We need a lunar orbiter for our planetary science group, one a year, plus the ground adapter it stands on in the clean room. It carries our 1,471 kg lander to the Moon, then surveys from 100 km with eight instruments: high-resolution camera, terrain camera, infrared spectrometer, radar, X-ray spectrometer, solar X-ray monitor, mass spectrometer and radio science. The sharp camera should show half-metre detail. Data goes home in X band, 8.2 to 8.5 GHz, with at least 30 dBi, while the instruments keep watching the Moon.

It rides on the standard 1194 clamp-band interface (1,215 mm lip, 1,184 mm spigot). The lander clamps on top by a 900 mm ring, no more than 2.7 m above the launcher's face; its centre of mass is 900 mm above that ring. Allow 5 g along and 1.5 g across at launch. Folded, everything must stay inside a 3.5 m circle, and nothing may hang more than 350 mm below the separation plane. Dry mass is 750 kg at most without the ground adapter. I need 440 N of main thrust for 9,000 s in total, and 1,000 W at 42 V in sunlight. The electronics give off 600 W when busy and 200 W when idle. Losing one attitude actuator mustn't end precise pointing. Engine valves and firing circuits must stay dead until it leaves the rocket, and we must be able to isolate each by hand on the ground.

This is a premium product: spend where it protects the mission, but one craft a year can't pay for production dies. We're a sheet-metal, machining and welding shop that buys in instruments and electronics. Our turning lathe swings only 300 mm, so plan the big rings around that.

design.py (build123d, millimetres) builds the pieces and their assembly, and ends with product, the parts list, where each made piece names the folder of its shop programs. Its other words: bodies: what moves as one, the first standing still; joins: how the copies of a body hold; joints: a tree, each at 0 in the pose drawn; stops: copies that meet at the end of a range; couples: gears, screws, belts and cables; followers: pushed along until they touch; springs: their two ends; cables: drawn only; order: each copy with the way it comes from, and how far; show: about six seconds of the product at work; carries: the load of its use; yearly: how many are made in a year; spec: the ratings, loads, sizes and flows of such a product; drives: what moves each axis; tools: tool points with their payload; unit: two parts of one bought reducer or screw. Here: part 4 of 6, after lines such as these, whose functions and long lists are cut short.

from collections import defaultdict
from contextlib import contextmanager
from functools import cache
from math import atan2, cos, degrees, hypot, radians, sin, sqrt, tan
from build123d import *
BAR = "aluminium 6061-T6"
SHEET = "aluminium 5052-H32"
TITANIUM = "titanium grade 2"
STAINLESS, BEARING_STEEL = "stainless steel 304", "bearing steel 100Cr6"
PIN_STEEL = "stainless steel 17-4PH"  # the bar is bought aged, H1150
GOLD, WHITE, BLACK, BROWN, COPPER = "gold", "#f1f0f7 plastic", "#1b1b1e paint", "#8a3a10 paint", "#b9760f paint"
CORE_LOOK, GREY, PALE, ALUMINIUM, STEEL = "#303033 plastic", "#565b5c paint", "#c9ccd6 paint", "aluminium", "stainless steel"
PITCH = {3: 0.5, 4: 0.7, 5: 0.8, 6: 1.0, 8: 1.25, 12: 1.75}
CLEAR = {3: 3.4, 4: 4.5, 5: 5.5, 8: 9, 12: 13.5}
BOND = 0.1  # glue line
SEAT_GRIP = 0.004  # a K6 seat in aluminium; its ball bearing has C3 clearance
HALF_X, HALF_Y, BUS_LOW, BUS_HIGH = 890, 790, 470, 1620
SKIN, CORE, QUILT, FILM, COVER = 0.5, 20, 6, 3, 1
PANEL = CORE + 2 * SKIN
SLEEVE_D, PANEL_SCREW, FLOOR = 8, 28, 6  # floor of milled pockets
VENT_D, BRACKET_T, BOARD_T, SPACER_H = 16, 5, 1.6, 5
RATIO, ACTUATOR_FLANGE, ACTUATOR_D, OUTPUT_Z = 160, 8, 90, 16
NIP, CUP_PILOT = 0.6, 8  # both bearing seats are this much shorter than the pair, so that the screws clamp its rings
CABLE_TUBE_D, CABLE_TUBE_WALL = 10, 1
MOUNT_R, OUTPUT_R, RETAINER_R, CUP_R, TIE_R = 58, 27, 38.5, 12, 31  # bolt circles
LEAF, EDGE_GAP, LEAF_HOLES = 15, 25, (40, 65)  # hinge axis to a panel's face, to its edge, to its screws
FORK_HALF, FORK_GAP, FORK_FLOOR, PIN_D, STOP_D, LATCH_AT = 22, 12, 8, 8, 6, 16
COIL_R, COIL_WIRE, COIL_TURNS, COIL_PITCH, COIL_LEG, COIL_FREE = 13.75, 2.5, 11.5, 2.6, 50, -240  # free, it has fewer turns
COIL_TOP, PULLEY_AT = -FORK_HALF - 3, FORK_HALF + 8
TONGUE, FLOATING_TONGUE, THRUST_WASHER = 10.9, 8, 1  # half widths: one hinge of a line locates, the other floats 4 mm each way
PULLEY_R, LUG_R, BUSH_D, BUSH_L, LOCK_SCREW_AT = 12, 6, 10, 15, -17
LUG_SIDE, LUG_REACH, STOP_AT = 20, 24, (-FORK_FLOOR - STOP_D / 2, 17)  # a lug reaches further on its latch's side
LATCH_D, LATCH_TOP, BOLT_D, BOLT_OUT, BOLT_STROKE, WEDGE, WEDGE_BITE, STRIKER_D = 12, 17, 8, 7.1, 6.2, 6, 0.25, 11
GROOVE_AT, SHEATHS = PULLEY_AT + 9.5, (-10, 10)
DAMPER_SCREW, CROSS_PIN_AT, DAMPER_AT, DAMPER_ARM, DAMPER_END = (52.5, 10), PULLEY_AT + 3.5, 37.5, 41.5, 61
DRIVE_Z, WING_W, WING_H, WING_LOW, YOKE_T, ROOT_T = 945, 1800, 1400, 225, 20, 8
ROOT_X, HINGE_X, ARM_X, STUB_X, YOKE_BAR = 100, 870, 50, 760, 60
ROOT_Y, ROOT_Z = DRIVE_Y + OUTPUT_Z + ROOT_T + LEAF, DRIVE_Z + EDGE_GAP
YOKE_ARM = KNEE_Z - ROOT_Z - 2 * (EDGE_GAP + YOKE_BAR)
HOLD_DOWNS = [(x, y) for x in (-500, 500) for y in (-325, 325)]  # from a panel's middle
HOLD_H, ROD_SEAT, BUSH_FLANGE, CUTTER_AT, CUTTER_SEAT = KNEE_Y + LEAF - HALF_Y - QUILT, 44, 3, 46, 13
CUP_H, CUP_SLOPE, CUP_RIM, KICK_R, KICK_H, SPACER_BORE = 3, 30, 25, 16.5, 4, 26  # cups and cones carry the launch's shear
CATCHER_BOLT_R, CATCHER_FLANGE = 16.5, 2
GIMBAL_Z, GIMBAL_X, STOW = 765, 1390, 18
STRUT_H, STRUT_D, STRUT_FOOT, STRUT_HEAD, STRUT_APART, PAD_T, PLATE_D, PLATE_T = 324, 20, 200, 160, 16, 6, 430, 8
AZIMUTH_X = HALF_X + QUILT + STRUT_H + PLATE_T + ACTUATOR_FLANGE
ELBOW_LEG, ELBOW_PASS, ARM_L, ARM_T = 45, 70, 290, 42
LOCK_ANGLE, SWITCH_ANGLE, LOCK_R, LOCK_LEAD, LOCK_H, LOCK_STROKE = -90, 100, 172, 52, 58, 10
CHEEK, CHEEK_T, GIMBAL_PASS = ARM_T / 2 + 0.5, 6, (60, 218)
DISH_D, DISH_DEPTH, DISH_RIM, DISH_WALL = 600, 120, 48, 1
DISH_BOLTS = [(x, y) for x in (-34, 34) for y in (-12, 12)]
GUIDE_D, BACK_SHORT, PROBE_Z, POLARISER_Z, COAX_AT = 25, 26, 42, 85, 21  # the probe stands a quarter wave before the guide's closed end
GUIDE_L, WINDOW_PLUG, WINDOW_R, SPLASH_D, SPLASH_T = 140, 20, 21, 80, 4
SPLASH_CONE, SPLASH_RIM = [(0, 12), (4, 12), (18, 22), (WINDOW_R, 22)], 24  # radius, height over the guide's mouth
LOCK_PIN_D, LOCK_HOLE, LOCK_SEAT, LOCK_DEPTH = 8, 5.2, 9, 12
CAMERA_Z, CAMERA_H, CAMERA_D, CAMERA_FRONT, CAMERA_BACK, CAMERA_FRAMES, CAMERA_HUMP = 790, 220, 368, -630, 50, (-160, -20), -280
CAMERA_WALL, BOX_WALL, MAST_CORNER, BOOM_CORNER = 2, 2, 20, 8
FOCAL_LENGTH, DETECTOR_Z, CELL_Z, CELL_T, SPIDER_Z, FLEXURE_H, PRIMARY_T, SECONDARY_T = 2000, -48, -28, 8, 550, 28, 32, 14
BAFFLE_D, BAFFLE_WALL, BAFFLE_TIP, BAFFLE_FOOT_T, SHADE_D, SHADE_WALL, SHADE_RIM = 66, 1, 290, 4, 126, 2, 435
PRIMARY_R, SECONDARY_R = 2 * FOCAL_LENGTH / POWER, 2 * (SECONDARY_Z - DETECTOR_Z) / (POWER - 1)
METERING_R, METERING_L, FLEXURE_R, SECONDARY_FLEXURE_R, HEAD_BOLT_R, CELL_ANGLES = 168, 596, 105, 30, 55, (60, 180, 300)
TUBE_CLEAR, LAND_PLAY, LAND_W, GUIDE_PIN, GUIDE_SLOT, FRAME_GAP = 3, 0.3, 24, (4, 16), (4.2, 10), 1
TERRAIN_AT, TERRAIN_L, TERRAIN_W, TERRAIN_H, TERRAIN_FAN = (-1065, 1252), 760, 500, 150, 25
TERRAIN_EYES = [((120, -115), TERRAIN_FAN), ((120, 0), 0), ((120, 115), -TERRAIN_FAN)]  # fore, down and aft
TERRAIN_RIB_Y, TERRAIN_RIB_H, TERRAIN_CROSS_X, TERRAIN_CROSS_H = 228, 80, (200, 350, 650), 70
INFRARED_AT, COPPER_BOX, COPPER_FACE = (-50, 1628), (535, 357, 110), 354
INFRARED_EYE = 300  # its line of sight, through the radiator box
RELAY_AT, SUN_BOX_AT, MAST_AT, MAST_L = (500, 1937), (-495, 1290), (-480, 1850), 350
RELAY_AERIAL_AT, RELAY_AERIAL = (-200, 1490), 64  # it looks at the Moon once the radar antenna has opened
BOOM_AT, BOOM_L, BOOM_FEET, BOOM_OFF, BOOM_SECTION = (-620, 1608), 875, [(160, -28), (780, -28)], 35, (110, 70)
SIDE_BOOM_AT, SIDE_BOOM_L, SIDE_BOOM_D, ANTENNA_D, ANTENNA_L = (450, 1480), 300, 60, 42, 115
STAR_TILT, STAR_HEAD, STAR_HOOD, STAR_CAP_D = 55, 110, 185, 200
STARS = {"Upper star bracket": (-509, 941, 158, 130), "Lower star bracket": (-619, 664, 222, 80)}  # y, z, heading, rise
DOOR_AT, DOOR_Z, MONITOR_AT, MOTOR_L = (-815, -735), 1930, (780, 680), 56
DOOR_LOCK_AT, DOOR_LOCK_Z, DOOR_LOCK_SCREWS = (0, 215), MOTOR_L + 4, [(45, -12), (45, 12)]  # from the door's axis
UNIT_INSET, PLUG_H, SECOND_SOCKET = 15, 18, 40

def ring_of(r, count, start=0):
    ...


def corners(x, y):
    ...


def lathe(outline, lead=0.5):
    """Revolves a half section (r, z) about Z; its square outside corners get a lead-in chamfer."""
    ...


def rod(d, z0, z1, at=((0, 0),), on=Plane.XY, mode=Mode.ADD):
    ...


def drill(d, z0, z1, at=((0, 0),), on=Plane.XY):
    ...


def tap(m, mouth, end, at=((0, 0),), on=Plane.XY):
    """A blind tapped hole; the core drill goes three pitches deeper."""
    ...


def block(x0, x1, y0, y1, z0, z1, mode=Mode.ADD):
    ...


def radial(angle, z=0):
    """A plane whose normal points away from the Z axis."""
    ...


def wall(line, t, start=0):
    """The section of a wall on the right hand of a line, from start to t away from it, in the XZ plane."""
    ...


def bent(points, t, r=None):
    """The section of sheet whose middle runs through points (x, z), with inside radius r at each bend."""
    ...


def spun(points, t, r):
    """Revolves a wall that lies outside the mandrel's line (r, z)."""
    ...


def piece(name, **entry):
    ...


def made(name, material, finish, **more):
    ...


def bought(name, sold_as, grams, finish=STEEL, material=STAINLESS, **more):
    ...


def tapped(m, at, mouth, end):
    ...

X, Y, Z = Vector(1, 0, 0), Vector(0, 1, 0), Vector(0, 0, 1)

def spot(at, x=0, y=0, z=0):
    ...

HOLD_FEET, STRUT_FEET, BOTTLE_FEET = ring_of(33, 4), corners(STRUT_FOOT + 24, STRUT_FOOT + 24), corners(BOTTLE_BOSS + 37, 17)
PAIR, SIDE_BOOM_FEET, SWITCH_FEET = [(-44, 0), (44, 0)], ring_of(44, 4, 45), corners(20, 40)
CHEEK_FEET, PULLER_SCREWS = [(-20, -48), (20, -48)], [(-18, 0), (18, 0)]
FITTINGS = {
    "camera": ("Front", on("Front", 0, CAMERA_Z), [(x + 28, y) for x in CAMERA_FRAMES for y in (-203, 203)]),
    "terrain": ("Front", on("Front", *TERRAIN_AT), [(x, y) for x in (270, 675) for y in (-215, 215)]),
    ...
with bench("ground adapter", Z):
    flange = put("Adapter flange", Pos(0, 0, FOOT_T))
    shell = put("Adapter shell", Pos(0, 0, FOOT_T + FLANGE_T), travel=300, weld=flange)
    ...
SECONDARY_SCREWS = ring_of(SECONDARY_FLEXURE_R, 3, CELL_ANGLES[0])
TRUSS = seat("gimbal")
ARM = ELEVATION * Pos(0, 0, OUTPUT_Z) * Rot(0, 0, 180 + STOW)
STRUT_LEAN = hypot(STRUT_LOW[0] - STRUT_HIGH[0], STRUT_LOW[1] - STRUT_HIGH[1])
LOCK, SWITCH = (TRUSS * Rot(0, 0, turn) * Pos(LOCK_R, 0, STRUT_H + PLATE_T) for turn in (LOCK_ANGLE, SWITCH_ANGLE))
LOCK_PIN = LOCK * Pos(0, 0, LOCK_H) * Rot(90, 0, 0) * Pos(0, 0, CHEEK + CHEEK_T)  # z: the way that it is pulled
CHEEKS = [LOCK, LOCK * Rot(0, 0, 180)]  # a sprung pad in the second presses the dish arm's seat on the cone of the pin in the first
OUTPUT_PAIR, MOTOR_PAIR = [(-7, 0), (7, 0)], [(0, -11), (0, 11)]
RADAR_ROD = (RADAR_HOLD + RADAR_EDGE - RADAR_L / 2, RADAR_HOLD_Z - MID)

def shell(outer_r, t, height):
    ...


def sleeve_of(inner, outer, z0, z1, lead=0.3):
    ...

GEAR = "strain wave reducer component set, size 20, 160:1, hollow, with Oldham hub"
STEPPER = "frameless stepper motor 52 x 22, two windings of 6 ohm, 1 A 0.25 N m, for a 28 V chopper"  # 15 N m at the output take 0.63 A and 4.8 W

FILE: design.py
@made("Output shaft", STAINLESS, STEEL)
def make_output_shaft():
    with BuildPart() as p:
        lathe([(5, OUTPUT_Z), (35, OUTPUT_Z), (35, 6), (21, 6), (21, 0), (17.504, 0), (17.504, NIP - 28),
               (CUP_PILOT - 0.005, NIP - 28), (CUP_PILOT - 0.005, -32), (5, -32)])  # bearing seat k5; the spigot, h6, centres the flexspline
        drill(5, 6, OUTPUT_Z, ring_of(OUTPUT_R, 4, 45))
        tap(4, NIP - 28, -19.5, ring_of(CUP_R, 6))
    return p.part


@bought("Flexspline", GEAR, 70)
def make_flexspline():
    with BuildPart() as p:
        lathe([(CUP_PILOT, -28), (20, -28), (20, -32), (25.4, -32), (25.4, -58.5), (24.6, -58.5), (24.6, -33), (CUP_PILOT, -33)], 0)
        drill(CLEAR[4], -33, -28, ring_of(CUP_R, 6))
    return p.part


@bought("Circular spline", GEAR, 160)
def make_circular_spline():
    with BuildPart() as p:
        lathe([(25.5, -47), (34.99, -47), (34.99, -59), (25.5, -59)], 0.3)
        drill(CLEAR[3], -59, -47, ring_of(TIE_R, 4, 45))
    return p.part


@bought("Wave generator", GEAR, 90)
def make_wave_generator():
    return sleeve_of(7.52, 24.5, -58, -50)


@made("Motor housing", BAR, ALUMINIUM)
def make_motor_housing():
    seat_r = (26 - SEAT_GRIP) / 2
    with BuildPart() as p:  # seat for a 6803 C3
        lathe([(35, -56), (39, -56), (39, -98), (26, -98), (26, -72), (24, -72), (24, -69), (seat_r, -69), (seat_r, -64), (11.8, -64), (11.8, -60), (27, -60),
               (27, -59), (35, -59)])
        drill(CLEAR[3], -98, -59, ring_of(TIE_R, 4, 45))
    return p.part


@made("Motor cap", BAR, ALUMINIUM)
def make_motor_cap():
    with BuildPart() as p:  # the rear 6803 slides in, and is bonded while the washer presses it
        lathe([(13.02, -97), (20, -97), (20, -96), (25.98, -96), (25.98, -98), (39, -98), (39, -106), (11, -106), (11, -103.5), (13.02, -103.5)], 0.3)
        drill(CLEAR[3], -106, -98, ring_of(TIE_R, 4, 45))
        drill(4.5, -106, -96, [(22, 0)])  # the stator's leads
    return p.part


@bought("Rotor preload washer", "wave spring for bearing 6803, 3 free, 25 N at 1.5", 1)
def make_rotor_preload_washer():
    return sleeve_of(11.2, 12.8, -103.5, -102, 0)


@made("Rotor shaft", STAINLESS, STEEL)
def make_rotor_shaft():
    with BuildPart() as p:
        lathe([(6, -50), (7.5, -50), (7.5, -58), (8.503, -58), (8.503, -69), (9.5, -69), (9.5, -97), (8.503, -97), (8.503, -102), (6, -102)], 0.3)  # bearing seats k5
    return p.part


@bought("Stepper stator", STEPPER, 210, "copper")
def make_stepper_stator():
    return sleeve_of(15.3, 25.97, -94, -72)


@bought("Stepper rotor", STEPPER, 70)
def make_stepper_rotor():
    return sleeve_of(9.53, 15, -94, -72)


ROTOR_BEARING = "deep-groove ball bearing 6803, 17 x 26 x 5, clearance C3"


@bought("Rotor bearing outer", ROTOR_BEARING, 5, material=BEARING_STEEL)
def make_rotor_bearing_outer():
    return sleeve_of(10, 13, 0, 5)


@bought("Rotor bearing inner", ROTOR_BEARING, 3, material=BEARING_STEEL)
def make_rotor_bearing_inner():
    return sleeve_of(8.5, 9.95, 0, 5, 0)


@made("Cable tube", STAINLESS, STEEL)
def make_cable_tube():
    return sleeve_of(CABLE_TUBE_D / 2 - CABLE_TUBE_WALL, CABLE_TUBE_D / 2 - 0.02, -126, -8, 0)


@bought("Potentiometer", "hollow-shaft potentiometer 10 k with zero switch", 25, BLACK)
def make_potentiometer():
    return sleeve_of(8.1, 19, -114, -106)


@bought("Potentiometer wiper", "hollow-shaft potentiometer 10 k with zero switch", 5)
def make_potentiometer_wiper():
    return sleeve_of(5, 8, -113.5, -106.5)


def feed_case(r, end=-138):
    with BuildPart() as p:
        lathe([(0, end), (r, end), (r, -114), (8.1, -114), (8.1, end + 6), (0, end + 6)])
    return p.part


SLIP_RING, SLIP_RING_END = "gold slip ring, 36 ways of 3 A", -172  # ten ways out and ten back at 2.24 A, nine for signals, seven spare


@bought("Slip ring", SLIP_RING, 260, GOLD)
def make_slip_ring():
    return feed_case(19, SLIP_RING_END)


@bought("Slip ring rotor", SLIP_RING, 40, GOLD)
def make_slip_ring_rotor():
    return sleeve_of(5, 8, SLIP_RING_END + 6.5, -114.5)


@bought("Rotary joint", "X-band coaxial rotary joint with 12-way slip ring", 110)
def make_rotary_joint():
    return feed_case(16)


@bought("Rotary joint rotor", "X-band coaxial rotary joint with 12-way slip ring", 14)
def make_rotary_joint_rotor():
    return sleeve_of(5, 8, -131.5, -114.5)


# ================================================================ hinges, yoke, cells and hold-downs
ACROSS = Plane.ZX  # holes along a hinge's Y: (z, x)


def clevis(root):
    back, top = (LUG_SIDE, LUG_REACH) if root else (LUG_REACH, LUG_SIDE)
    with BuildPart() as p:
        with BuildSketch():
            Polygon((-back, -LEAF), (75, -LEAF), (75, -FORK_FLOOR), (12, -FORK_FLOOR), (12, top), (-back, top), align=None)
        extrude(amount=FORK_HALF, both=True)
        fillet(p.edges().filter_by(Axis.Z).group_by(Axis.Y)[-1], LUG_R)
        block(-back, 12, -FORK_FLOOR, top, -FORK_GAP, FORK_GAP, Mode.SUBTRACT)
        drill(PIN_D, -FORK_HALF, FORK_HALF)
        if root:
            drill(STOP_D, -FORK_HALF, FORK_HALF, [STOP_AT])
        drill(4, 0, 12, on=radial(0, LOCK_SCREW_AT))
        drill(LATCH_D, FORK_GAP, FORK_HALF, [(0, LATCH_AT) if root else (-LATCH_AT, 0)])
        drill(5, -LEAF, -FORK_FLOOR, [(0, x) for x in LEAF_HOLES], ACROSS)
    return p.part


@made("Hinge fork", BAR, GREY)
def make_hinge_fork():
    return clevis(False)  # the tongue's back lands on the floor at 180 degrees


@made("Root fork", BAR, GREY)
def make_root_fork():
    return clevis(True)  # the tongue's back meets a stop pin at 90 degrees


def tongue_of(half):
    with BuildPart() as p:
        with BuildSketch() as s:
            Polygon((0, -7.5), (28, -7.5), (75, 2), (75, LEAF), (30, LEAF), (30, FORK_FLOOR), (4, FORK_FLOOR), (0, 7.5), align=None)
            fillet([v for v in s.vertices() if (round(v.X), round(v.Y)) == (30, FORK_FLOOR)], 5.5)
            Circle(7.5)
        extrude(amount=half, both=True)
        drill(BUSH_D, -half, half)
        tap(5, LEAF, LEAF - 9.5, [(0, x) for x in LEAF_HOLES], ACROSS)
    return p.part


@made("Hinge tongue", BAR, GREY)
def make_hinge_tongue():
    with BuildPart() as p:  # the latch's bush is set back, so that the bolt's taper wedges the tongue on its stop
        add(tongue_of(TONGUE))
        drill(STRIKER_D, -TONGUE, TONGUE, [(LATCH_AT, -WEDGE_BITE)])
        tap(4, TONGUE, 0, [DAMPER_SCREW])
    return p.part


@made("Floating tongue", BAR, GREY)
def make_floating_tongue():
    return tongue_of(FLOATING_TONGUE)  # its float takes 95 K between two panels


@bought("Hinge bush", "dry-lubricated plain bush 8 x 10 x 15", 3, "bronze", "phosphor bronze")
def make_hinge_bush():
    return sleeve_of(PIN_D / 2 + 0.005, BUSH_D / 2 + 0.015, -BUSH_L / 2, BUSH_L / 2)  # its bore is 8 H7 once fitted


@bought("Thrust washer", "PTFE-faced thrust washer 8 x 15 x 1", 1, "bronze", "phosphor bronze")
def make_thrust_washer():
    return sleeve_of(PIN_D / 2 + 0.2, 7.5, 0, THRUST_WASHER, 0)


@made("Hinge pin", PIN_STEEL, STEEL)
def make_hinge_pin():
    journal, seat_r, end = PIN_D / 2 - 0.015, PIN_D / 2 + 0.015, PULLEY_AT + 14
    with BuildPart() as p:  # the journal is 8 e7, and only the seat in the first lug is tight; its thick end is the spring's arbor
        lathe([(0, end), (journal, end), (journal, -FORK_GAP - 0.5), (seat_r, -FORK_GAP - 1), (seat_r, -FORK_HALF), (11, -FORK_HALF), (11, -57), (14.5, -57),
               (14.5, -60), (0, -60)], 0.3)
        drill(3, -5, 5, on=radial(90, CROSS_PIN_AT))
    return p.part


@made("Hinge spring", "stainless spring steel 301", STEEL)
def make_hinge_spring():
    top, length = COIL_TOP, COIL_TURNS * COIL_PITCH
    with BuildPart() as p:  # 1.6 N m folded, 0.4 N m open; the coils are drawn as a ring
        with BuildSketch(Plane.XZ):
            with Locations((COIL_R, top - length / 2)):
                SlotCenterToCenter(length, COIL_WIRE, rotation=90)
        revolve(axis=Axis.Z)
        rod(COIL_WIRE - 0.02, 0, COIL_LEG, [(-COIL_R, top), (COIL_R, top - length)], Plane.YZ)
    return p.part


LATCH = f"spring latch plunger {LATCH_D} x {LATCH_TOP} with keyed, hardened {BOLT_D} mm wedge bolt and end switch"


@bought("Latch bush", f"taper locating bush {BOLT_D} x {STRIKER_D}, hardened to 52 HRC and ground, dry-lubricated", 10, material="stainless steel 420")
def make_latch_bush():
    r, outer, depth = BOLT_D / 2, STRIKER_D / 2 + 0.015, 8
    narrow = r - depth * tan(radians(WEDGE))
    with BuildPart() as p:  # the bolt's own taper, so that it bears along its whole flank
        lathe([(narrow, -TONGUE), (outer - 0.3, -TONGUE), (outer, 0.8 - TONGUE), (outer, TONGUE), (r, TONGUE), (narrow, TONGUE - depth)], 0)
    return p.part


@bought("Hinge latch", LATCH, 10)
def make_hinge_latch():
    r, bore = LATCH_D / 2 - 0.02, BOLT_D / 2 + 0.03
    with BuildPart() as p:
        lathe([(bore, 0), (r, 0), (r, LATCH_TOP), (0, LATCH_TOP), (0, 8 + BOLT_STROKE), (bore, 8 + BOLT_STROKE)], 0.3)
    return p.part


@bought("Latch bolt", LATCH, 5, material="stainless steel 420")
def make_latch_bolt():
    r = BOLT_D / 2
    with BuildPart() as p:  # the tongue's edge pushes the bevel back; at the stop the taper drives into the hole and takes up all play
        lathe([(0, -BOLT_OUT), (r - BOLT_OUT * tan(radians(WEDGE)), -BOLT_OUT), (r, 0), (r, 8), (0, 8)], 0)
        split(bisect_by=Plane((0, -r, -0.7), z_dir=(0, 1, 1)))
    return p.part


@bought("Stop pin", "slotted spring pin ISO 8752 6 x 40", 5)
def make_stop_pin():
    return sleeve_of(1.8, STOP_D / 2 + 0.02, 0, 40, 0.4)


@bought("Cross pin", "slotted spring pin ISO 8752 3 x 20", 1)
def make_cross_pin():
    return sleeve_of(0.9, 1.52, 0, 20, 0.2)


DAMPER = "rotary vane damper 15 N m s/rad, bore 8, with torque arm"  # two let the wing open in 13 s, one the radar antenna in 28 s


@bought("Damper", DAMPER, 70)
def make_damper():
    x, y = DAMPER_SCREW
    with BuildPart() as p:
        lathe([(7.05, DAMPER_AT), (13, DAMPER_AT), (13, DAMPER_END), (7.05, DAMPER_END)])
        block(7.5, x + 6, y - 5, y + 4.5, DAMPER_AT, DAMPER_ARM)
        block(x - 6, x + 6, y - 5, y + 4.5, TONGUE, DAMPER_ARM)
        drill(CLEAR[4], 0, DAMPER_ARM, [DAMPER_SCREW])
    return p.part


@bought("Damper rotor", DAMPER, 30)
def make_damper_rotor():
    with BuildPart() as p:
        lathe([(4.02, PULLEY_AT), (10, PULLEY_AT), (10, DAMPER_AT - 0.1), (7, DAMPER_AT - 0.1), (7, DAMPER_END), (0, DAMPER_END), (0, PULLEY_AT + 15), (4.02, PULLEY_AT + 15)], 0.3)
        drill(3.04, -10, 10, on=radial(90, CROSS_PIN_AT))
    return p.part


def sheave(r):
    with BuildPart() as p:
        lathe([(PIN_D / 2, 0), (10, 0), (10, 6.5), (r + 1.5, 6.5), (r + 1.5, 8), (r - 1, 8), (r - 1, 11), (r + 1.5, 11), (r + 1.5, 13), (PIN_D / 2, 13)], 0.3)
        drill(2.5, 0, r, on=radial(90, GROOVE_AT - PULLEY_AT))  # takes the nipple of the wire
        drill(3, -10, 10, on=radial(90, CROSS_PIN_AT - PULLEY_AT))
    return p.part


@made("Pulley", BAR, ALUMINIUM)
def make_pulley():
    return sheave(PULLEY_R)


@made("Root pulley", BAR, ALUMINIUM)
def make_root_pulley():
    return sheave(2 * PULLEY_R)


@made("Sheath stop", SHEET, BLACK)
def make_sheath_stop():
    with BuildPart() as p:
        with BuildSketch(), Locations((10, 0)):
            RectangleRounded(40, 42, 3)
        extrude(amount=3)
        drill(3, 0, 3, [(0, y) for y in SHEATHS])
    return p.part


@made("Root plate", SHEET, GREY)
def make_root_plate():
    low = ROOT_Z - DRIVE_Z + EDGE_GAP
    with BuildPart() as p:
        with BuildSketch() as s:
            Polygon((-35, -35), (35, -35), (35, low), (125, low), (125, low + YOKE_BAR), (-125, low + YOKE_BAR), (-125, low), (-35, low), align=None)
            fillet(s.vertices(), 5)
        extrude(amount=ROOT_T)
        drill(20, 0, ROOT_T)
        drill(CLEAR[5], 0, ROOT_T, ring_of(OUTPUT_R, 4, 45) + [(x, low - EDGE_GAP + h) for x in (-ROOT_X, ROOT_X) for h in LEAF_HOLES])
    return p.part


def box_tube(on, w, h, length, r=0, t=BOX_WALL):
    """A rectangular tube from a plane along its normal."""
    with BuildSketch(on) as section:
        RectangleRounded(w, h, r) if r else Rectangle(w, h)
        RectangleRounded(w - 2 * t, h - 2 * t, r - t, mode=Mode.SUBTRACT) if r else Rectangle(w - 2 * t, h - 2 * t, mode=Mode.SUBTRACT)
    extrude(section.sketch, length, dir=on.z_dir)


def yoke_cross(length, x, way):
    with BuildPart() as p:
        box_tube(Plane((-length / 2, 0, YOKE_T / 2), Y, X), YOKE_BAR, YOKE_T, length)
        drill(CLEAR[5], 0, YOKE_T, [(side * x, way * (h - EDGE_GAP - YOKE_BAR / 2)) for side in (-1, 1) for h in LEAF_HOLES])
    return p.part


def yoke_strut(w, length):
    with BuildPart() as p:
        box_tube(Plane((0, 0, YOKE_T / 2), Z, Y), YOKE_T, w, length)
    return p.part


@made("Yoke heel", BAR, BLACK)
def make_yoke_heel():
    return yoke_cross(250, ROOT_X, 1)


@made("Yoke bar", BAR, BLACK)
def make_yoke_bar():
    return yoke_cross(WING_W, HINGE_X, -1)


@made("Yoke plug", BAR, ALUMINIUM)
def make_yoke_plug():
    inset = BOX_WALL + BOND
    with BuildPart() as p:  # bonded into the tube's end under each hinge leaf, after welding
        block(-FORK_HALF, FORK_HALF, inset - YOKE_BAR / 2, YOKE_BAR / 2 - inset, inset, YOKE_T - inset)
        chamfer(p.edges().filter_by(Axis.Z), 1)
        drill(CLEAR[5], 0, YOKE_T, [(0, h - EDGE_GAP - YOKE_BAR / 2) for h in LEAF_HOLES])
    return p.part


@made("Yoke arm", BAR, BLACK)
def make_yoke_arm():
    return yoke_strut(40, YOKE_ARM)


@made("Yoke stub", BAR, BLACK)
def make_yoke_stub():
    return yoke_strut(30, 400)


@bought("Solar cells", "triple-junction solar cell strings on polyimide, 1600 x 1360, 50 V 560 W", 3200, "#1c1426 plastic", "glass")
def make_solar_cells():
    with BuildPart() as p:
        with BuildSketch():
            Rectangle(1600, 1360)
            with Locations(*HOLD_DOWNS):
                Rectangle(80, 80, mode=Mode.SUBTRACT)
        extrude(amount=1.2)
        for count, pitch, size in (((15, 1), (100, 0), (6, 1400)), ((1, 9), (0, 136), (1640, 6))):  # gaps between the strings
            with Locations((0, 0, 1.4)), GridLocations(*pitch, *count):
                Box(*size, 2, mode=Mode.SUBTRACT)
    return p.part


def cup(z, bore):
    """The corners (r, z), from the rim inward, of the seat for a cone whose panel's face lies at z; a kick-off spring stands in its floor."""
    r, slope = ROD_SEAT / 2, tan(radians(CUP_SLOPE))
    floor = z - CUP_H - KICK_H
    return [(CUP_RIM, z - 0.5), (r - 0.5 / slope, z - 0.5), (KICK_R, z - (r - KICK_R) * slope), (KICK_R, floor), (bore / 2, floor)]


@made("Hold-down post", BAR, GREY)
def make_hold_down_post():
    shoulder, guide = HOLD_H - CUTTER_SEAT, HOLD_H - CUTTER_AT
    with BuildPart() as p:  # the cutter pulls against its shoulder; hard anodised, so that its cup doesn't cold-weld
        lathe([(21, 0.5), (21.5, 0), (42, 0), (42, 5), (CUP_RIM, 5), *cup(HOLD_H, 16), (8, shoulder), (15, shoulder), (15, guide), (21, guide - 6)], 0)
        drill(CLEAR[5], 0, 5, HOLD_FEET)
    return p.part


@bought("Kick-off spring", "crest-to-crest wave spring 32.6 x 26.4, 9 free, 150 N at 4", 4, material="stainless spring steel 301")
def make_kick_off_spring():
    return sleeve_of(13.2, KICK_R - 0.2, -CUP_H - KICK_H, -CUP_H, 0)  # bonded in its cup by its lowest turn; drawn as fitted


STACKS = {"wing": 2 * (PANEL + LEAF), "radar": PANEL}  # what a tie rod clamps


def release_unit(name, stack, grams, threaded=False):
    end = STACKS[stack] + BUSH_FLANGE + 8
    thread = {"threads": [{"male": True, "d": 8, "pitch": PITCH[8], "from": [0, 0, end], "to": [0, 0, end - 14]}]} if threaded else {}
    return bought(name, f"hold-down and release unit: M8 tie rod for a {STACKS[stack]:g} mm stack, with pyrotechnic cutter", grams, **thread)


def cutter():
    with BuildPart() as p:
        lathe([(0, 0), (14.95, 0), (14.95, CUTTER_AT - CUTTER_SEAT), (4.6, CUTTER_AT - CUTTER_SEAT), (4.6, CUTTER_AT - CUTTER_SEAT - 4),
               (0, CUTTER_AT - CUTTER_SEAT - 4)])
    return p.part


def tie_rod(stack):
    with BuildPart() as p:  # from the cut outward
        rod(8, -CUTTER_SEAT - 3, STACKS[stack] + BUSH_FLANGE + 8)
    return p.part


@release_unit("Rod cutter", "wing", 90)
def make_rod_cutter():
    return cutter()


@release_unit("Hold-down rod", "wing", 38, threaded=True)
def make_hold_down_rod():
    return tie_rod("wing")


@release_unit("Radar cutter", "radar", 90)
def make_radar_cutter():
    return cutter()


@release_unit("Radar rod", "radar", 18, threaded=True)
def make_radar_rod():
    return tie_rod("radar")


def panel_bush(bore, head):
    """Carries a tie rod's pull through a sandwich, and stands on its cone, which is coated with PTFE."""
    r, tip = ROD_SEAT / 2, -PANEL - CUP_H
    with BuildPart() as p:
        lathe([(bore / 2, tip), (r - CUP_H / tan(radians(CUP_SLOPE)), tip), (r, -PANEL), (r, 0), (CUP_RIM, 0), *head], 0.3)
    return p.part


@made("Rod bush", BAR, GREY)
def make_rod_bush():
    with BuildPart() as p:
        add(panel_bush(CLEAR[8], [(CUP_RIM, BUSH_FLANGE), (CLEAR[8] / 2, BUSH_FLANGE)]))
        tap(3, BUSH_FLANGE, BUSH_FLANGE - 7.5, ring_of(CATCHER_BOLT_R, 3))
    return p.part


@bought("Rod catcher", "flanged bolt catcher for an M8 tie rod, with crush pad for 1 J", 14, GREY, BAR)
def make_rod_catcher():
    with BuildPart() as p:
        lathe([(9, 0), (21, 0), (21, CATCHER_FLANGE), (11, CATCHER_FLANGE), (11, 16), (0, 16), (0, 9), (9, 9)])
        drill(CLEAR[3], 0, CATCHER_FLANGE, ring_of(CATCHER_BOLT_R, 3))
    return p.part


@made("Panel spacer", BAR, GREY)
def make_panel_spacer():
    return panel_bush(SPACER_BORE, cup(2 * LEAF, SPACER_BORE))


@made("Radar post", SHEET, ALUMINIUM)
def make_radar_post():
    top = HOLD_H - 2 * LEAF
    with BuildPart() as p:
        extrude(bent([(-115, 1.5), (-72, 1.5), (-72, top - 1.5), (72, top - 1.5), (72, 1.5), (115, 1.5)], 3, 4), 30, both=True)
        drill(CLEAR[5], 0, 3, FITTINGS["radar 0"][2])
        drill(CLEAR[5], top - 3, top, [(0, sum(LEAF_HOLES) / 2 - h) for h in LEAF_HOLES])
    return p.part


@bought("Patch array", "L- and S-band copper patch array on glass-fibre laminate, 1200 x 1050", 2600, "copper", "FR4")
def make_patch_array():
    with BuildPart() as p:
        block(-560, 660, -530, 530, 0, 0.8)
        with BuildSketch(Plane.XY.offset(0.8)):
            with Locations((50, 0)), GridLocations(150, 175, 8, 6):
                Rectangle(90, 90)
        extrude(amount=0.4)
        block(RADAR_ROD[0] - 50, RADAR_ROD[0] + 50, -RADAR_ROD[1] - 55, -RADAR_ROD[1] + 55, 0, 2, Mode.SUBTRACT)
    return p.part


# ================================================================ gimbal and dish
STRUT_ANGLE = degrees(atan2(STRUT_LEAN, STRUT_H - PAD_T))
STRUT_L = hypot(STRUT_LEAN, STRUT_H - PAD_T)


@made("Gimbal strut", BAR, ALUMINIUM)
def make_gimbal_strut():
    with BuildPart() as p:
        rod(STRUT_D, -20, STRUT_L + 20)
        drill(STRUT_D - 2 * BOX_WALL, -20, STRUT_L + 20)
        for z, keep in ((0, Keep.TOP), (STRUT_L, Keep.BOTTOM)):
            split(bisect_by=Plane(Pos(0, 0, z) * Rot(0, -STRUT_ANGLE, 0)), keep=keep)
    return p.part


@made("Strut pad", SHEET, ALUMINIUM)
def make_strut_pad():
    with BuildPart() as p:
        with BuildSketch():
            RectangleRounded(78, 78, 8)
        extrude(amount=PAD_T)
        drill(CLEAR[5], 0, PAD_T, [(STRUT_FEET[2][0] - STRUT_FOOT,) * 2])
    return p.part


@made("Gimbal plate", SHEET, GOLD)
def make_gimbal_plate():
    with BuildPart() as p:
        rod(PLATE_D, 0, PLATE_T)
        drill(ACTUATOR_D + 0.4, 0, PLATE_T)
        drill(16, 0, PLATE_T, [ring_of(LOCK_R - LOCK_LEAD, 1, turn)[0] for turn in (LOCK_ANGLE, SWITCH_ANGLE)])
        drill(5, 0, PLATE_T, ring_of(MOUNT_R, 4, 45))
        for at, feet in ((SWITCH, SWITCH_FEET), *[(cheek, CHEEK_FEET) for cheek in CHEEKS]):
            drill(5, 0, PLATE_T, [tuple(spot(TRUSS.inverse() * at, x, y))[:2] for x, y in feet])
    return p.part


@made("Lock cheek", SHEET, ALUMINIUM)
def make_lock_cheek():
    t = CHEEK_T / 2
    face = Plane((0, -CHEEK, LOCK_H), X, -Y)
    with BuildPart() as p:
        extrude(Rot(0, 0, -90) * bent([(CHEEK + t, LOCK_H + 16), (CHEEK + t, t), (60, t)], CHEEK_T, 8), 30, both=True)
        drill(CLEAR[5], 0, CHEEK_T, CHEEK_FEET)
        drill(12, 0, CHEEK_T, on=face)
        drill(4, 0, CHEEK_T, PULLER_SCREWS, face)
    return p.part


PIN_PULLER = "pyrotechnic pin puller, pin 8 with cone and pilot, stroke 10"

@bought("Pin puller", PIN_PULLER, 150, "#8d9094 paint")
def make_pin_puller():
    with BuildPart() as p:
        block(-24, 24, -13, 13, 0, 4)
        rod(26, 0, 54)
        rod(11.9, -CHEEK_T, 0)
        drill(LOCK_PIN_D + 0.1, -CHEEK_T, 16 + LOCK_STROKE)
        drill(CLEAR[4], 0, 4, PULLER_SCREWS)
    return p.part


@bought("Lock pin", PIN_PULLER, 10)
def make_lock_pin():
    r, seat_z = LOCK_PIN_D / 2, -CHEEK_T - 0.5 - (LOCK_SEAT - LOCK_PIN_D) / 2
    with BuildPart() as p:
        lathe([(0, 16), (r, 16), (r, seat_z), (2.5, seat_z + 2.5 - r), (2.5, -CHEEK_T - 8.5), (0, -CHEEK_T - 8.5)])
    return p.part


@bought("Lock pad", "flanged thrust pad with adjusting screw and disc springs, PTFE face, 500 N", 45)
def make_lock_pad():
    with BuildPart() as p:  # its screw is drawn up once the pin is seated; it goes slack when the pin is pulled
        block(-24, 24, -13, 13, 0, 4)
        rod(18, 0, 20)
        rod(11.9, -CHEEK_T - 0.5, 0)
        drill(CLEAR[4], 0, 4, PULLER_SCREWS)
    return p.part


@bought("Antenna switch", "latching X-band transfer switch 28 V", 450, "#8d9094 paint")
def make_antenna_switch():
    with BuildPart() as p:  # puts either data transmitter on the dish
        block(-26, 26, -46, 46, 0, 5)
        block(-24, 24, -24, 24, 5, 28)
        for x in (-20, 20):
            block(x - 4, x + 4, -24, 24, 28, 74)
        rod(22, -34, 34, [(0, 52)], Plane.YZ)
        drill(CLEAR[5], 0, 5, SWITCH_FEET)
    return p.part


@made("Gimbal elbow", SHEET, GOLD)
def make_gimbal_elbow():
    t, reach = BRACKET_T / 2, GIMBAL_X - AZIMUTH_X - OUTPUT_Z
    leg = Plane((-ELBOW_LEG - t, 0, reach), Y, X)
    with BuildPart() as p:
        extrude(bent([(-ELBOW_LEG - t, reach + 80), (-ELBOW_LEG - t, t), (38, t)], BRACKET_T, 6.5), 80, both=True)
        with BuildSketch(Plane.YZ):
            Polygon((-40, 0), (40, 0), (40, 30), (80, reach), (-80, reach), (-40, 30), align=None)
            with Locations((0, reach)):
                Circle(80)
        extrude(amount=60, both=True, mode=Mode.INTERSECT)
        drill(12, 0, BRACKET_T)
        drill(CLEAR[5], 0, BRACKET_T, ring_of(OUTPUT_R, 4, 45))
        drill(ACTUATOR_D + 0.4, -t, t, on=leg)
        drill(5, -t, t, ring_of(MOUNT_R, 4, 45), leg)
        drill(8, -t, t, [(0, -ELBOW_PASS)], leg)  # the elevation actuator's cable
    return p.part


LOCK_EYE = spot(ARM.inverse() * LOCK_PIN)


@made("Dish arm", BAR, PALE)
def make_dish_arm():
    eye = LOCK_EYE
    with BuildPart() as p:
        with BuildSketch() as s:
            with BuildLine():
                Polyline((0, 39), (eye.X - 45, 32), (eye.X - 12, eye.Y + 12), (ARM_L, 48), (ARM_L, -48), (ARM_L - 14, -48), (ARM_L - 70, -30), (0, -39))
                ThreePointArc((0, -39), (-39, 0), (0, 39))
            make_face()
            fillet([v for v in s.vertices() if abs(v.Y) < 33], 40)
        extrude(amount=ARM_T)
        with BuildSketch(Plane.XY.offset(FLOOR)) as pocket:
            with BuildLine():
                Polyline((0, 35), (ARM_L - 70, 26), (ARM_L - 16, 26), (ARM_L - 16, -26), (ARM_L - 70, -26), (0, -35))
                ThreePointArc((0, -35), (-35, 0), (0, 35))
            make_face()
            fillet(pocket.vertices().group_by(Axis.X)[-1], 10)
        extrude(amount=ARM_T, mode=Mode.SUBTRACT)
        drill(20, 0, FLOOR)
        drill(LOCK_HOLE, 0, LOCK_DEPTH, [(eye.X, eye.Y)])  # the launch lock's pin and its seat
        with Locations((eye.X, eye.Y)):
            Cone(LOCK_SEAT / 2, 0, LOCK_SEAT / 2, align=(Align.CENTER, Align.CENTER, Align.MIN), mode=Mode.SUBTRACT)
        drill(CLEAR[5], 0, FLOOR, ring_of(OUTPUT_R, 4, 45 - STOW))
        end = Plane((ARM_L, 0, ARM_T / 2), Y, X)
        tap(4, 0, -9, DISH_BOLTS, end)
        drill(7, -20, 0, [(COAX_AT, 0)], end)
    return p.part


@made("Reflector", SHEET, "#f1f0f7 paint")
def make_reflector():
    flat, edge = 55, DISH_D / 2 - 4
    k = DISH_DEPTH / (edge**2 - flat**2)
    with BuildPart() as p:
        with BuildLine() as face:
            Line((6, 0), (flat - 3, 0))
            blend = JernArc((flat - 3, 0), (1, 0), 23, degrees(atan2(2 * k * flat, 1)))
            parabola = Bezier(blend @ 1, blend @ 1 + ((edge - flat) / 2, k * flat * (edge - flat)), blend @ 1 + (edge - flat, DISH_DEPTH))
            turn = JernArc(parabola @ 1, parabola % 1, 8, 90 - degrees(atan2(2 * k * edge, 1)))
            Line(turn @ 1, ((turn @ 1).X, DISH_DEPTH + DISH_RIM))
        revolve(wall(face.line, DISH_WALL), Axis.Z)
        drill(CLEAR[4], -2, 1, DISH_BOLTS)
        drill(7, -2, 1, [(COAX_AT, 0)])
    return p.part


@made("Feed horn", BAR, ALUMINIUM)
def make_feed_horn():
    with BuildPart() as p:  # 25 mm circular waveguide for X band
        lathe([(0, 0), (44, 0), (44, 4), (15, 4), (15, GUIDE_L), (GUIDE_D / 2, GUIDE_L), (GUIDE_D / 2, BACK_SHORT), (0, BACK_SHORT)], 0)
        drill(CLEAR[4], 0, 4, DISH_BOLTS)
        drill(7, 0, 4, [(COAX_AT, 0)])
        drill(4.2, 11, 16, on=radial(0, PROBE_Z))
    return p.part


@bought("Feed probe", "right-angle SMA socket with 8 mm launching probe, 8.4 GHz", 8, GOLD)
def make_feed_probe():
    with BuildPart() as p:  # launches the guide's lowest mode
        block(-4.5, 4.5, -9, 4.5, 15, COAX_AT + 4.5)
        rod(4.1, GUIDE_D / 2, 15)
        rod(1.3, GUIDE_D / 2 - 8, GUIDE_D / 2)
    return p.part


@made("Polariser", "PC", "white plastic")
def make_polariser():
    half = GUIDE_D / 2 - 0.1
    with BuildPart() as p:  # at 45 degrees to the probe it makes the wave circular
        with BuildSketch():
            Polygon((-half, -28), (0, -18), (half, -28), (half, 28), (0, 18), (-half, 28), align=None)
        extrude(amount=2)
    return p.part


@made("Feed window", "PS", "white plastic")
def make_feed_window():
    plug = GUIDE_D / 2 - BOND / 2
    with BuildPart() as p:  # its hollow centres the splash plate's cone
        lathe([(0, -WINDOW_PLUG), (plug, -WINDOW_PLUG), (plug, 0), (15, 0), (WINDOW_R, 2), *SPLASH_CONE[::-1]])
    return p.part


@made("Splash plate", BAR, ALUMINIUM)
def make_splash_plate():
    with BuildPart() as p:
        lathe([*SPLASH_CONE, (SPLASH_D / 2, SPLASH_RIM), (SPLASH_D / 2, SPLASH_RIM + SPLASH_T), (0, SPLASH_RIM + SPLASH_T)], 0)
    return p.part


# ================================================================ instruments
CELL_HOLES = [(angle, CAMERA_BACK + CELL_Z + CELL_T / 2, CLEAR[4]) for angle in CELL_ANGLES]
GUIDE_SLOTS = [(angle, CAMERA_BACK + SPIDER_Z + CELL_T / 2, *GUIDE_SLOT) for angle in CELL_ANGLES]


@made("Camera tube", SHEET, BLACK)
def make_camera_tube():
    with BuildPart() as p:
        shell(CAMERA_D / 2, CAMERA_WALL, CAMERA_BACK - CAMERA_FRONT)
        for angle, z, d in CELL_HOLES:
            drill(d, CAMERA_D / 2 - 4, CAMERA_D / 2 + 1, on=radial(angle, z))
        for angle, z, w, h in GUIDE_SLOTS:
            with BuildSketch(radial(angle, z).offset(CAMERA_D / 2 - 4)):
                RectangleRounded(w, h, 1.5)
            extrude(amount=5, mode=Mode.SUBTRACT)
    return p.part


@made("Camera frame", SHEET, ALUMINIUM)
def make_camera_frame():
    t = BRACKET_T / 2
    with BuildPart() as p:
        extrude(bent([(t, CAMERA_H + 215), (t, t), (45, t)], BRACKET_T, 6.5), 215, both=True)
        with BuildSketch(Plane.YZ):
            Rectangle(430, CAMERA_H, align=(Align.CENTER, Align.MIN))
            with Locations((0, CAMERA_H)):
                Circle(215)
        extrude(amount=50, mode=Mode.INTERSECT)
        drill(CAMERA_D + 2 * FRAME_GAP, 0, BRACKET_T, [(0, CAMERA_H)], Plane.YZ)
        drill(CLEAR[5], 0, BRACKET_T, [(28, -203), (28, 203)])
    return p.part


@bought("Frame shim", "filled epoxy potting resin, poured as a liquid shim", 10, "#8d9094 plastic", "resin")
def make_frame_shim():
    return sleeve_of(CAMERA_D / 2, CAMERA_D / 2 + FRAME_GAP, 0, BRACKET_T, 0)


CAMERA_BORE = CAMERA_D - 2 * CAMERA_WALL


@made("Mirror cell", SHEET, BLACK, threads=tapped(8, ring_of(METERING_R, 3), 0, CELL_T))
def make_mirror_cell():
    with BuildPart() as p:
        with BuildSketch():  # three lands; the tube's seam passes between two of them
            with PolarLocations(CAMERA_BORE / 2, 3, CELL_ANGLES[0]):
                Polygon((-10, -LAND_W / 2 - 10), (0, -LAND_W / 2), (0, LAND_W / 2), (-10, LAND_W / 2 + 10), align=None)
            Circle(CAMERA_BORE / 2 - LAND_PLAY, mode=Mode.INTERSECT)
            Circle(CAMERA_BORE / 2 - TUBE_CLEAR)
        extrude(amount=CELL_T)
        drill(70, 0, CELL_T)
        drill(8, 0, CELL_T, ring_of(METERING_R, 3))
        drill(CLEAR[5], 0, CELL_T, ring_of(HEAD_BOLT_R, 3))
        drill(CLEAR[4], 0, CELL_T, ring_of(FLEXURE_R, 3, CELL_ANGLES[0]))
        for angle in CELL_ANGLES:
            tap(4, CAMERA_D / 2, CAMERA_D / 2 - 12, on=radial(angle, CELL_T / 2))
    return p.part


@made("Mirror spider", SHEET, BLACK)
def make_mirror_spider():
    with BuildPart() as p:  # the rods set its place along the tube, three pins across it
        with BuildSketch():
            Circle(CAMERA_BORE / 2 - TUBE_CLEAR)
            Circle(158, mode=Mode.SUBTRACT)
            Circle(45)
            with PolarLocations(100, 3):
                Rectangle(135, 8)
        extrude(amount=CELL_T)
        drill(CLEAR[8], 0, CELL_T, ring_of(METERING_R, 3))
        drill(CLEAR[4], 0, CELL_T, SECONDARY_SCREWS)
        for angle in CELL_ANGLES:
            drill(GUIDE_PIN[0] + BOND, CAMERA_D / 2 - GUIDE_PIN[1], CAMERA_D / 2, on=radial(angle, CELL_T / 2))
    return p.part


@piece("Guide pin", bought="ISO2338 {}x{}".format(*GUIDE_PIN))
def make_guide_pin():
    return sleeve_of(0, GUIDE_PIN[0] / 2, 0, GUIDE_PIN[1], 0.4)


@made("Baffle foot", BAR, BLACK)
def make_baffle_foot():
    bore, socket_r, t = BAFFLE_D / 2 - BAFFLE_WALL, BAFFLE_D / 2 + BOND, BAFFLE_FOOT_T
    with BuildPart() as p:  # its spigot centres it in the cell
        lathe([(bore, -3), (34.9, -3), (34.9, 0), (64, 0), (64, t), (36, t), (36, 24), (socket_r, 24), (socket_r, t), (bore, t)])
        drill(CLEAR[5], 0, t, ring_of(HEAD_BOLT_R, 3))
    return p.part


@made("Primary baffle", BAR, BLACK)
def make_primary_baffle():
    return sleeve_of(BAFFLE_D / 2 - BAFFLE_WALL, BAFFLE_D / 2, 0, BAFFLE_TIP - CELL_Z - CELL_T - BAFFLE_FOOT_T, 0)  # 2 mm clear of the glass


@made("Secondary shade", BAR, BLACK)
def make_secondary_shade():
    r, t, depth = SHADE_D / 2, SHADE_WALL, SPIDER_Z - SHADE_RIM
    with BuildPart() as p:
        lathe([(0, 0), (r, 0), (r, depth), (r - t, depth), (r - t, t), (0, t)])
        drill(CLEAR[4], 0, t, SECONDARY_SCREWS)
    return p.part


@bought("Metering rod", f"Invar 36 threaded rod M8 x {METERING_L}", 190,
        threads=[{"male": True, "d": 8, "pitch": PITCH[8], "from": [0, 0, 0], "to": [0, 0, METERING_L]}])
def make_metering_rod():
    return sleeve_of(0, 4, 0, METERING_L, 0.5)  # the mirrors' distance changes by under a micron a kelvin


@bought("Mirror flexure", "titanium blade flexure mount 24 x 14 x 28 with Invar pad", 16, "titanium", TITANIUM, threads=tapped(4, [(0, 0)], 0, 5))
def make_mirror_flexure():
    with BuildPart() as p:  # gives along the radius, so that the aluminium's growth doesn't reach the glass
        block(-7, 7, -12, 12, 0, 6)
        block(-0.4, 0.4, -12, 12, 6, FLEXURE_H - 2)
        block(-7, 7, -12, 12, FLEXURE_H - 2, FLEXURE_H)
        drill(4, 0, 5)
    return p.part


def mirror_disc(d, t, radius, hole):
    """t: its thickness at the vertex; a negative radius is convex."""
    face = [(r, t + radius * (1 - sqrt(1 - (r / radius) ** 2))) for r in (hole / 2, (hole + d) / 4, d / 2)]
    with BuildPart() as p:
        with BuildSketch(Plane.XZ):
            with BuildLine():
                Polyline(face[0], (hole / 2, 0), (d / 2, 0), face[2])
                ThreePointArc(*face)
            make_face()
        revolve(axis=Axis.Z)
    return p.part


@bought("Primary mirror", f"glass-ceramic parabolic mirror 300 mm, vertex radius {PRIMARY_R:.0f}, aluminised", 5200, "chrome", "glass")
def make_primary_mirror():
    return mirror_disc(300, PRIMARY_T, PRIMARY_R, 70)


@bought("Secondary mirror", f"glass-ceramic convex hyperbolic mirror 90 mm, vertex radius {SECONDARY_R:.0f}, aluminised", 210, "chrome", "glass")
def make_secondary_mirror():
    return mirror_disc(90, SECONDARY_T, -SECONDARY_R, 0)


@bought("Focal plane", "time-delay CCD camera head with field lens and focus drive, 42 V 20 W", 2400, BLACK, BAR, threads=tapped(5, ring_of(HEAD_BOLT_R, 3), 0, 10))
def make_focal_plane():
    detector = CELL_Z - DETECTOR_Z
    with BuildPart() as p:  # its spigot centres it in the cell
        lathe([(0, detector), (30, detector), (30, -4), (34.9, -4), (34.9, 0), (90, 0), (90, 70), (0, 70)], 1)
        drill(5, 0, 10, ring_of(HEAD_BOLT_R, 3))
    return p.part


@made("Terrain bench", SHEET, COPPER)
def make_terrain_bench():
    with BuildPart() as p:
        extrude(bent([(TERRAIN_L - 20, 1.5), (-1.5, 1.5), (-1.5, TERRAIN_H - 1.5), (-45, TERRAIN_H - 1.5)], 3, 4), 236, both=True)
        drill(CLEAR[5], 0, 3, FITTINGS["terrain"][2] + [(500 + x, y) for x, y in corners(110, 80)])
        drill(CLEAR[5], 0, 3, [tuple(spot(Pos(*xy) * Rot(0, 0, turn), *hole))[:2] for xy, turn in TERRAIN_EYES for hole in PAIR])
        drill(16, 0, 3, [(500, 78)])
        drill(64, -3, 0, [(y - x * tan(radians(turn)), 55) for (x, y), turn in TERRAIN_EYES], Plane.YZ)
    return p.part


@made("Terrain rib", SHEET, COPPER)
def make_terrain_rib():
    with BuildPart() as p:
        with BuildSketch():
            Polygon((0, 5), (5, 0), (TERRAIN_L - 20, 0), (TERRAIN_L - 20, 40), (TERRAIN_CROSS_X[-1], TERRAIN_RIB_H), (0, TERRAIN_RIB_H), align=None)
        extrude(amount=3)
    return p.part


TERRAIN_LEADS = (-60, 0, 60)


@made("Terrain cross rib", SHEET, COPPER)
def make_terrain_cross_rib():
    half = TERRAIN_RIB_Y - 1.5
    with BuildPart() as p:  # the cameras' leads pass through its windows
        with BuildSketch():
            Rectangle(2 * half, TERRAIN_CROSS_H, align=(Align.CENTER, Align.MIN))
            with Locations(*[(y, 38) for y in (-70, 0, 70)]):
                SlotOverall(46, 26, mode=Mode.SUBTRACT)
        extrude(amount=3)
    return p.part


@bought("Terrain optics", "line-scan camera with 140 mm lens, 28 V 4 W", 1300, BLACK, BAR, threads=tapped(5, PAIR, 0, 9))
def make_terrain_optics():
    with BuildPart() as p:
        block(-55, 60, -36, 36, 0, 95)
        rod(56, -105, -55, [(0, 52)], Plane.YZ)
        drill(46, -105, -95, [(0, 52)], Plane.YZ)
        drill(5, 0, 9, PAIR)
    return p.part


def case(length, width, height, feet):
    """A stack of board trays on tapped feet, with a keyed socket on its lid."""
    with BuildPart() as p:
        block(-length / 2, length / 2, -width / 2, width / 2, 0, height)
        fillet(p.edges().filter_by(Axis.Z), 6)
        for z in range(30, height, 30):
            with BuildSketch(Plane.XY.offset(z)):
                Rectangle(length + 2, width + 2)
                RectangleRounded(length - 3, width - 3, 4.5, mode=Mode.SUBTRACT)
            extrude(amount=2, mode=Mode.SUBTRACT)
        with BuildSketch(Plane.XY.offset(height)):
            Trapezoid(min(length - 40, 150), 18, 80)
        extrude(amount=PLUG_H)
        drill(5, 0, 12, feet)
    return p.part


@bought("Terrain electronics", "camera electronics 42 V 15 W", 3500, BLACK, BAR, threads=tapped(5, corners(110, 80), 0, 12))
def make_terrain_electronics():
    return case(250, 190, 90, corners(110, 80))


def footed(fitting, length, width, height):
    """A case on a flange that reaches its feet."""
    feet = FITTINGS[fitting][2]
    with BuildPart() as p:
        block(-length / 2, length / 2, -width / 2, width / 2, 0, height)
        fillet(p.edges().filter_by(Axis.Z), 8)
        block(feet[0][0] - 11, -feet[0][0] + 11, -width / 2 + 10, width / 2 - 10, 0, 5)
        drill(CLEAR[5], 0, 5, feet)
    return p.part


@bought("Infrared spectrometer", "imaging infrared spectrometer 0.8 to 5 micron with cooled detector, 42 V 60 W", 17000, BLACK, BAR)
def make_infrared_spectrometer():
    with BuildPart() as p:
        add(footed("infrared", 380, 280, COPPER_FACE - 1))
        rod(40, -224, -190, [(0, INFRARED_EYE)], Plane.YZ)
        drill(22, -224, -200, [(0, INFRARED_EYE)], Plane.YZ)
    return p.part


@made("Radiator box", SHEET, COPPER)
def make_radiator_box():
    (w, h, depth), r = COPPER_BOX, 3
    with BuildPart() as p:
        for turn, across, along in ((0, w, h), (90, h, w)):
            x = across / 2 - 0.5
            extrude(Rot(0, 0, turn) * bent([(-x, depth), (-x, 0.5), (x, 0.5), (x, depth)], 1, r), along / 2 - r - 1, both=True)
        drill(40, -w / 2, 1 - w / 2, [(0, COPPER_FACE - INFRARED_EYE)], Plane.YZ)
    return p.part


@bought("Lander relay", "S-band lander relay receiver 42 V 12 W", 2200, BLACK, BAR)
def make_lander_relay():
    return footed("relay", 180, 110, 85)


@bought("Relay aerial", "S-band patch antenna, circular polarisation, 6 dBi, with SMA socket", 110, "#e4e4ea plastic", BAR)
def make_relay_aerial():
    return footed("relay aerial", RELAY_AERIAL, RELAY_AERIAL, 12)


@bought("Sun sensor unit", "four-axis Sun sensor electronics 42 V 3 W", 1500, BLACK, BAR)
def make_sun_sensor_unit():
    return footed("sun box", 150, 100, 105)


@made("Mast", BAR, GOLD)
def make_mast():
    with BuildPart() as p:
        box_tube(Plane((0, 0, 40), Z, Y), 80, 80, MAST_L, MAST_CORNER)
        drill(CLEAR[5], 0, 2, FITTINGS["mast"][2])
        drill(16, 0, 2, [(0, 100)])
        drill(11, 78, 80, FITTINGS["mast"][2])  # the driver's way in
    return p.part


def fairing(rows, wall_t=2.5):
    """A hollow loft along Z through rows (z, x, y, width, height, corner radius), open below and shut at the top."""
    for less, mode in ((0, Mode.ADD), (wall_t, Mode.SUBTRACT)):
        sections = []
        for k, (z, x, y, w, h, r) in enumerate(rows):
            with BuildSketch(Plane((x, y, z - less * (k == len(rows) - 1)))) as s:
                RectangleRounded(w - 2 * less, h - 2 * less, r - less)
            sections.append(s.sketch)
        loft(sections, ruled=True, mode=mode)


@made("Mast head", "PA12", GOLD)
def make_mast_head():
    with BuildPart() as p:
        fairing([(-25, 0, 0, 85.2, 85.2, 22.6), (10, 0, 0, 85.2, 85.2, 22.6), (35, -14, 0, 116, 88, 24), (75, -14, 0, 116, 88, 24),
                 (100, 2, 0, 84, 76, 26), (108, 4, 0, 60, 52, 22)])
        drill(30.2, -75, -60, [(0, 55)], Plane.YZ)
    return p.part


@bought("Mass spectrometer", "quadrupole mass spectrometer sensor head", 450)
def make_mass_spectrometer():
    with BuildPart() as p:
        lathe([(0, -55), (15, -55), (15, 42), (19, 42), (19, 46), (9, 46), (9, 30), (0, 30)])
    return p.part


@made("Antenna boom", BAR, GOLD)
def make_antenna_boom():
    w, h = BOOM_SECTION
    with BuildPart() as p:
        box_tube(Plane((0, 0, h / 2), Y, X), w, h, BOOM_L, BOOM_CORNER)
        drill(CLEAR[5], 0, 2, BOOM_FEET)
        drill(11, h - 2, h, BOOM_FEET)  # the driver's way in
        drill(16, 0, 2, [(330, 0)])
    return p.part


@made("Boom foot", BAR, GOLD)
def make_boom_foot():
    return sleeve_of(CLEAR[5] / 2, 17, 0, BOOM_OFF, 0.5)


def antenna_seats(ys, z):
    for y in ys:
        drill(12, z - 3, z, [(0, y)])


@made("Boom head", "PA12", GOLD)
def make_boom_head():
    h, w = (size + 5.2 for size in BOOM_SECTION)
    with BuildPart() as p:
        fairing([(-25, 0, 0, w, h, 10.6), (5, 0, 0, w, h, 10.6), (45, 0, 10, w, 135, 12), (85, 0, 35, w, 200, 14), (115, 0, 35, w, 200, 14)])
        antenna_seats((-35, 100), 115)
    return p.part


@made("Side boom foot", BAR, GOLD)
def make_side_boom_foot():
    with BuildPart() as p:
        lathe([(8, 0), (54, 0), (54, 6), (SIDE_BOOM_D / 2 - 2.1, 6), (SIDE_BOOM_D / 2 - 2.1, 30), (8, 30)])
        drill(CLEAR[5], 0, 6, SIDE_BOOM_FEET)
    return p.part


@made("Side boom", BAR, GOLD)
def make_side_boom():
    return sleeve_of(SIDE_BOOM_D / 2 - BOX_WALL, SIDE_BOOM_D / 2, 0, SIDE_BOOM_L, 0)


@made("Side boom head", "PA12", GOLD)
def make_side_boom_head():
    d = SIDE_BOOM_D + 5.2
    with BuildPart() as p:
        fairing([(-25, 0, 0, d, d, d / 2 - 0.1), (2, 0, 0, d, d, d / 2 - 0.1), (26, 0, 0, 78, 175, 36), (40, 0, 0, 78, 175, 36)])
        antenna_seats((-60, 60), 40)
    return p.part


@bought("Helix antenna", "S-band helical antenna in its radome", 160, "#e4e4ea plastic", "PA6-GF30")
def make_helix_antenna():
    with BuildPart() as p:
        lathe([(0, -6), (5.9, -6), (5.9, 0), (ANTENNA_D / 2, 0), (ANTENNA_D / 2, ANTENNA_L), (0, ANTENNA_L)], 2)
    return p.part


def star_bracket(name):
    t, rise = BRACKET_T / 2, STARS[name][3]
    slope = Plane(Pos(0, 0, t) * Rot(0, STAR_TILT, 0) * Pos(-rise, 0))
    with BuildPart() as p:
        extrude(bent([(57, t), (0, t), (-(rise + 56) * cos(radians(STAR_TILT)), t + (rise + 56) * sin(radians(STAR_TILT)))], BRACKET_T, 6.5), 93, both=True)
        drill(CLEAR[5], 0, BRACKET_T, FITTINGS[name][2])
        drill(CLEAR[5], -t, t, corners(40, 40), slope)
        drill(20, -t, t, on=slope)
    return p.part


@made("Upper star bracket", SHEET, "#f1f0f7 paint")
def make_upper_star_bracket():
    return star_bracket("Upper star bracket")


@made("Lower star bracket", SHEET, "#f1f0f7 paint")
def make_lower_star_bracket():
    return star_bracket("Lower star bracket")


@bought("Star sensor", "star sensor head with 50 mm lens, 28 V 8 W", 2600, "#f1f0f7 paint", BAR,
        threads=tapped(5, corners(40, 40), 0, 9) + tapped(3, ring_of(36, 3), STAR_HEAD, STAR_HEAD - 8))
def make_star_sensor():
    with BuildPart() as p:
        block(-58, 58, -62, 62, 0, STAR_HEAD)
        fillet(p.edges().filter_by(Axis.Z), 18)
        drill(50, STAR_HEAD - 12, STAR_HEAD)
        drill(5, 0, 9, corners(40, 40))
        drill(3, STAR_HEAD - 8, STAR_HEAD, ring_of(36, 3))
    return p.part


@made("Star hood", SHEET, GOLD, inside="black paint")
def make_star_hood():
    r = STAR_CAP_D / 2 - 5
    with BuildPart() as p:
        spun([(26, 0), (52, 0), (r, STAR_HOOD - 35), (r, STAR_HOOD)], 1.5, 4)
        drill(CLEAR[3], -2, 1, ring_of(36, 3))
    return p.part


@made("Star cap", "PA12", "#d6d5ee plastic")
def make_star_cap():
    r = STAR_CAP_D / 2
    with BuildPart() as p:  # comes off before flight
        lathe([(0, 0), (r - 3.2, 0), (r - 3.2, -32), (r, -32), (r, 7), (r - 14, 7), (r - 17, 2.5), (0, 2.5)], 1)
    return p.part


@made("Hoist plate", SHEET, GREY)
def make_hoist_plate():
    t = BRACKET_T / 2
    with BuildPart() as p:  # takes a steadying line only; the craft is lifted by its lander ring
        extrude(bent([(t, 75), (t, t), (44, t)], BRACKET_T, 6.5), 110, both=True)
        with BuildSketch(Plane.YZ):
            Polygon((-45, 0), (45, 0), (45, 22), (110, 28), (110, 36), (30, 46), (-30, 72), (-100, 72), (-100, 50), (-45, 22), align=None)
        extrude(amount=50, mode=Mode.INTERSECT)
        drill(14, 0, BRACKET_T, [(-45, 52)], Plane.YZ)
        drill(CLEAR[5], 0, BRACKET_T, FITTINGS["hoist 0"][2])
    return p.part


@made("Sun sensor cowl", "PA12", GOLD)
def make_sun_sensor_cowl():
    with BuildPart() as p:
        fairing([(5, 0, 0, 56, 56, 20), (55, 0, 0, 56, 56, 20), (85, 0, 0, 170, 150, 55), (140, 0, 0, 185, 160, 60), (175, 0, 0, 110, 100, 40)])
        with BuildSketch():
            RectangleRounded(112, 70, 20)
            RectangleRounded(51, 51, 17.5, mode=Mode.SUBTRACT)
        extrude(amount=5)
        drill(CLEAR[5], 0, 5, PAIR)
        drill(11, 40, 180, PAIR)  # the driver's way in
        drill(10, 170, 180)
    return p.part


@bought("Sun sensor", "two-axis analogue Sun sensor", 40, BLACK, BAR)
def make_sun_sensor():
    with BuildPart() as p:
        block(-15, 15, -20, 20, 0, 14)
        drill(12, 11, 14)
    return p.part


DOOR_POST, DOOR_POST_HOLES = DOOR_Z - BUS_HIGH - QUILT + DOOR_LOCK_Z, [(x, DOOR_LOCK_AT[1] + y) for x, y in DOOR_LOCK_SCREWS]


@bought("X-ray spectrometer", "large-area X-ray spectrometer, 16 collimated detectors, 42 V 25 W", 11000, GOLD, BAR, threads=tapped(5, DOOR_POST_HOLES, DOOR_POST, DOOR_POST - 11))
def make_x_ray_spectrometer():
    lug, feet = DOOR_Z - BUS_HIGH - QUILT, FITTINGS["door"][2]
    with BuildPart() as p:
        block(25, 190, 0, 250, 0, 330)
        block(25, 228, -23, 286, 0, 5)
        block(-15, 25, 45, 245, 85, 285)
        with BuildSketch(Plane.YZ.offset(-15)):
            with Locations((145, 185)), GridLocations(48, 48, 4, 4):
                Rectangle(40, 40)
        extrude(amount=30, mode=Mode.SUBTRACT)
        rod(40, lug - 5, lug)
        block(0, 25, 0, 20, lug - 5, lug)
        block(30, 60, DOOR_LOCK_AT[1] - 22, DOOR_LOCK_AT[1] + 22, 330, DOOR_POST)
        drill(5, DOOR_POST - 11, DOOR_POST, DOOR_POST_HOLES)
        drill(CLEAR[3], lug - 5, lug, MOTOR_PAIR)
        drill(CLEAR[5], 0, 5, feet)
    return p.part


GEARMOTOR = "stepper gearmotor 36 mm with planetary gearbox 50:1 and position switches, two windings of 12 ohm, 0.4 A 1 N m, for a 28 V chopper"


@bought("Gearmotor", GEARMOTOR, 210, threads=tapped(3, MOTOR_PAIR, 0, 7))
def make_gearmotor():
    with BuildPart() as p:
        lathe([(0, 0), (18, 0), (18, MOTOR_L - 6.5), (5.03, MOTOR_L - 6.5), (5.03, 30), (0, 30)])
        drill(3, 0, 7, MOTOR_PAIR)
    return p.part
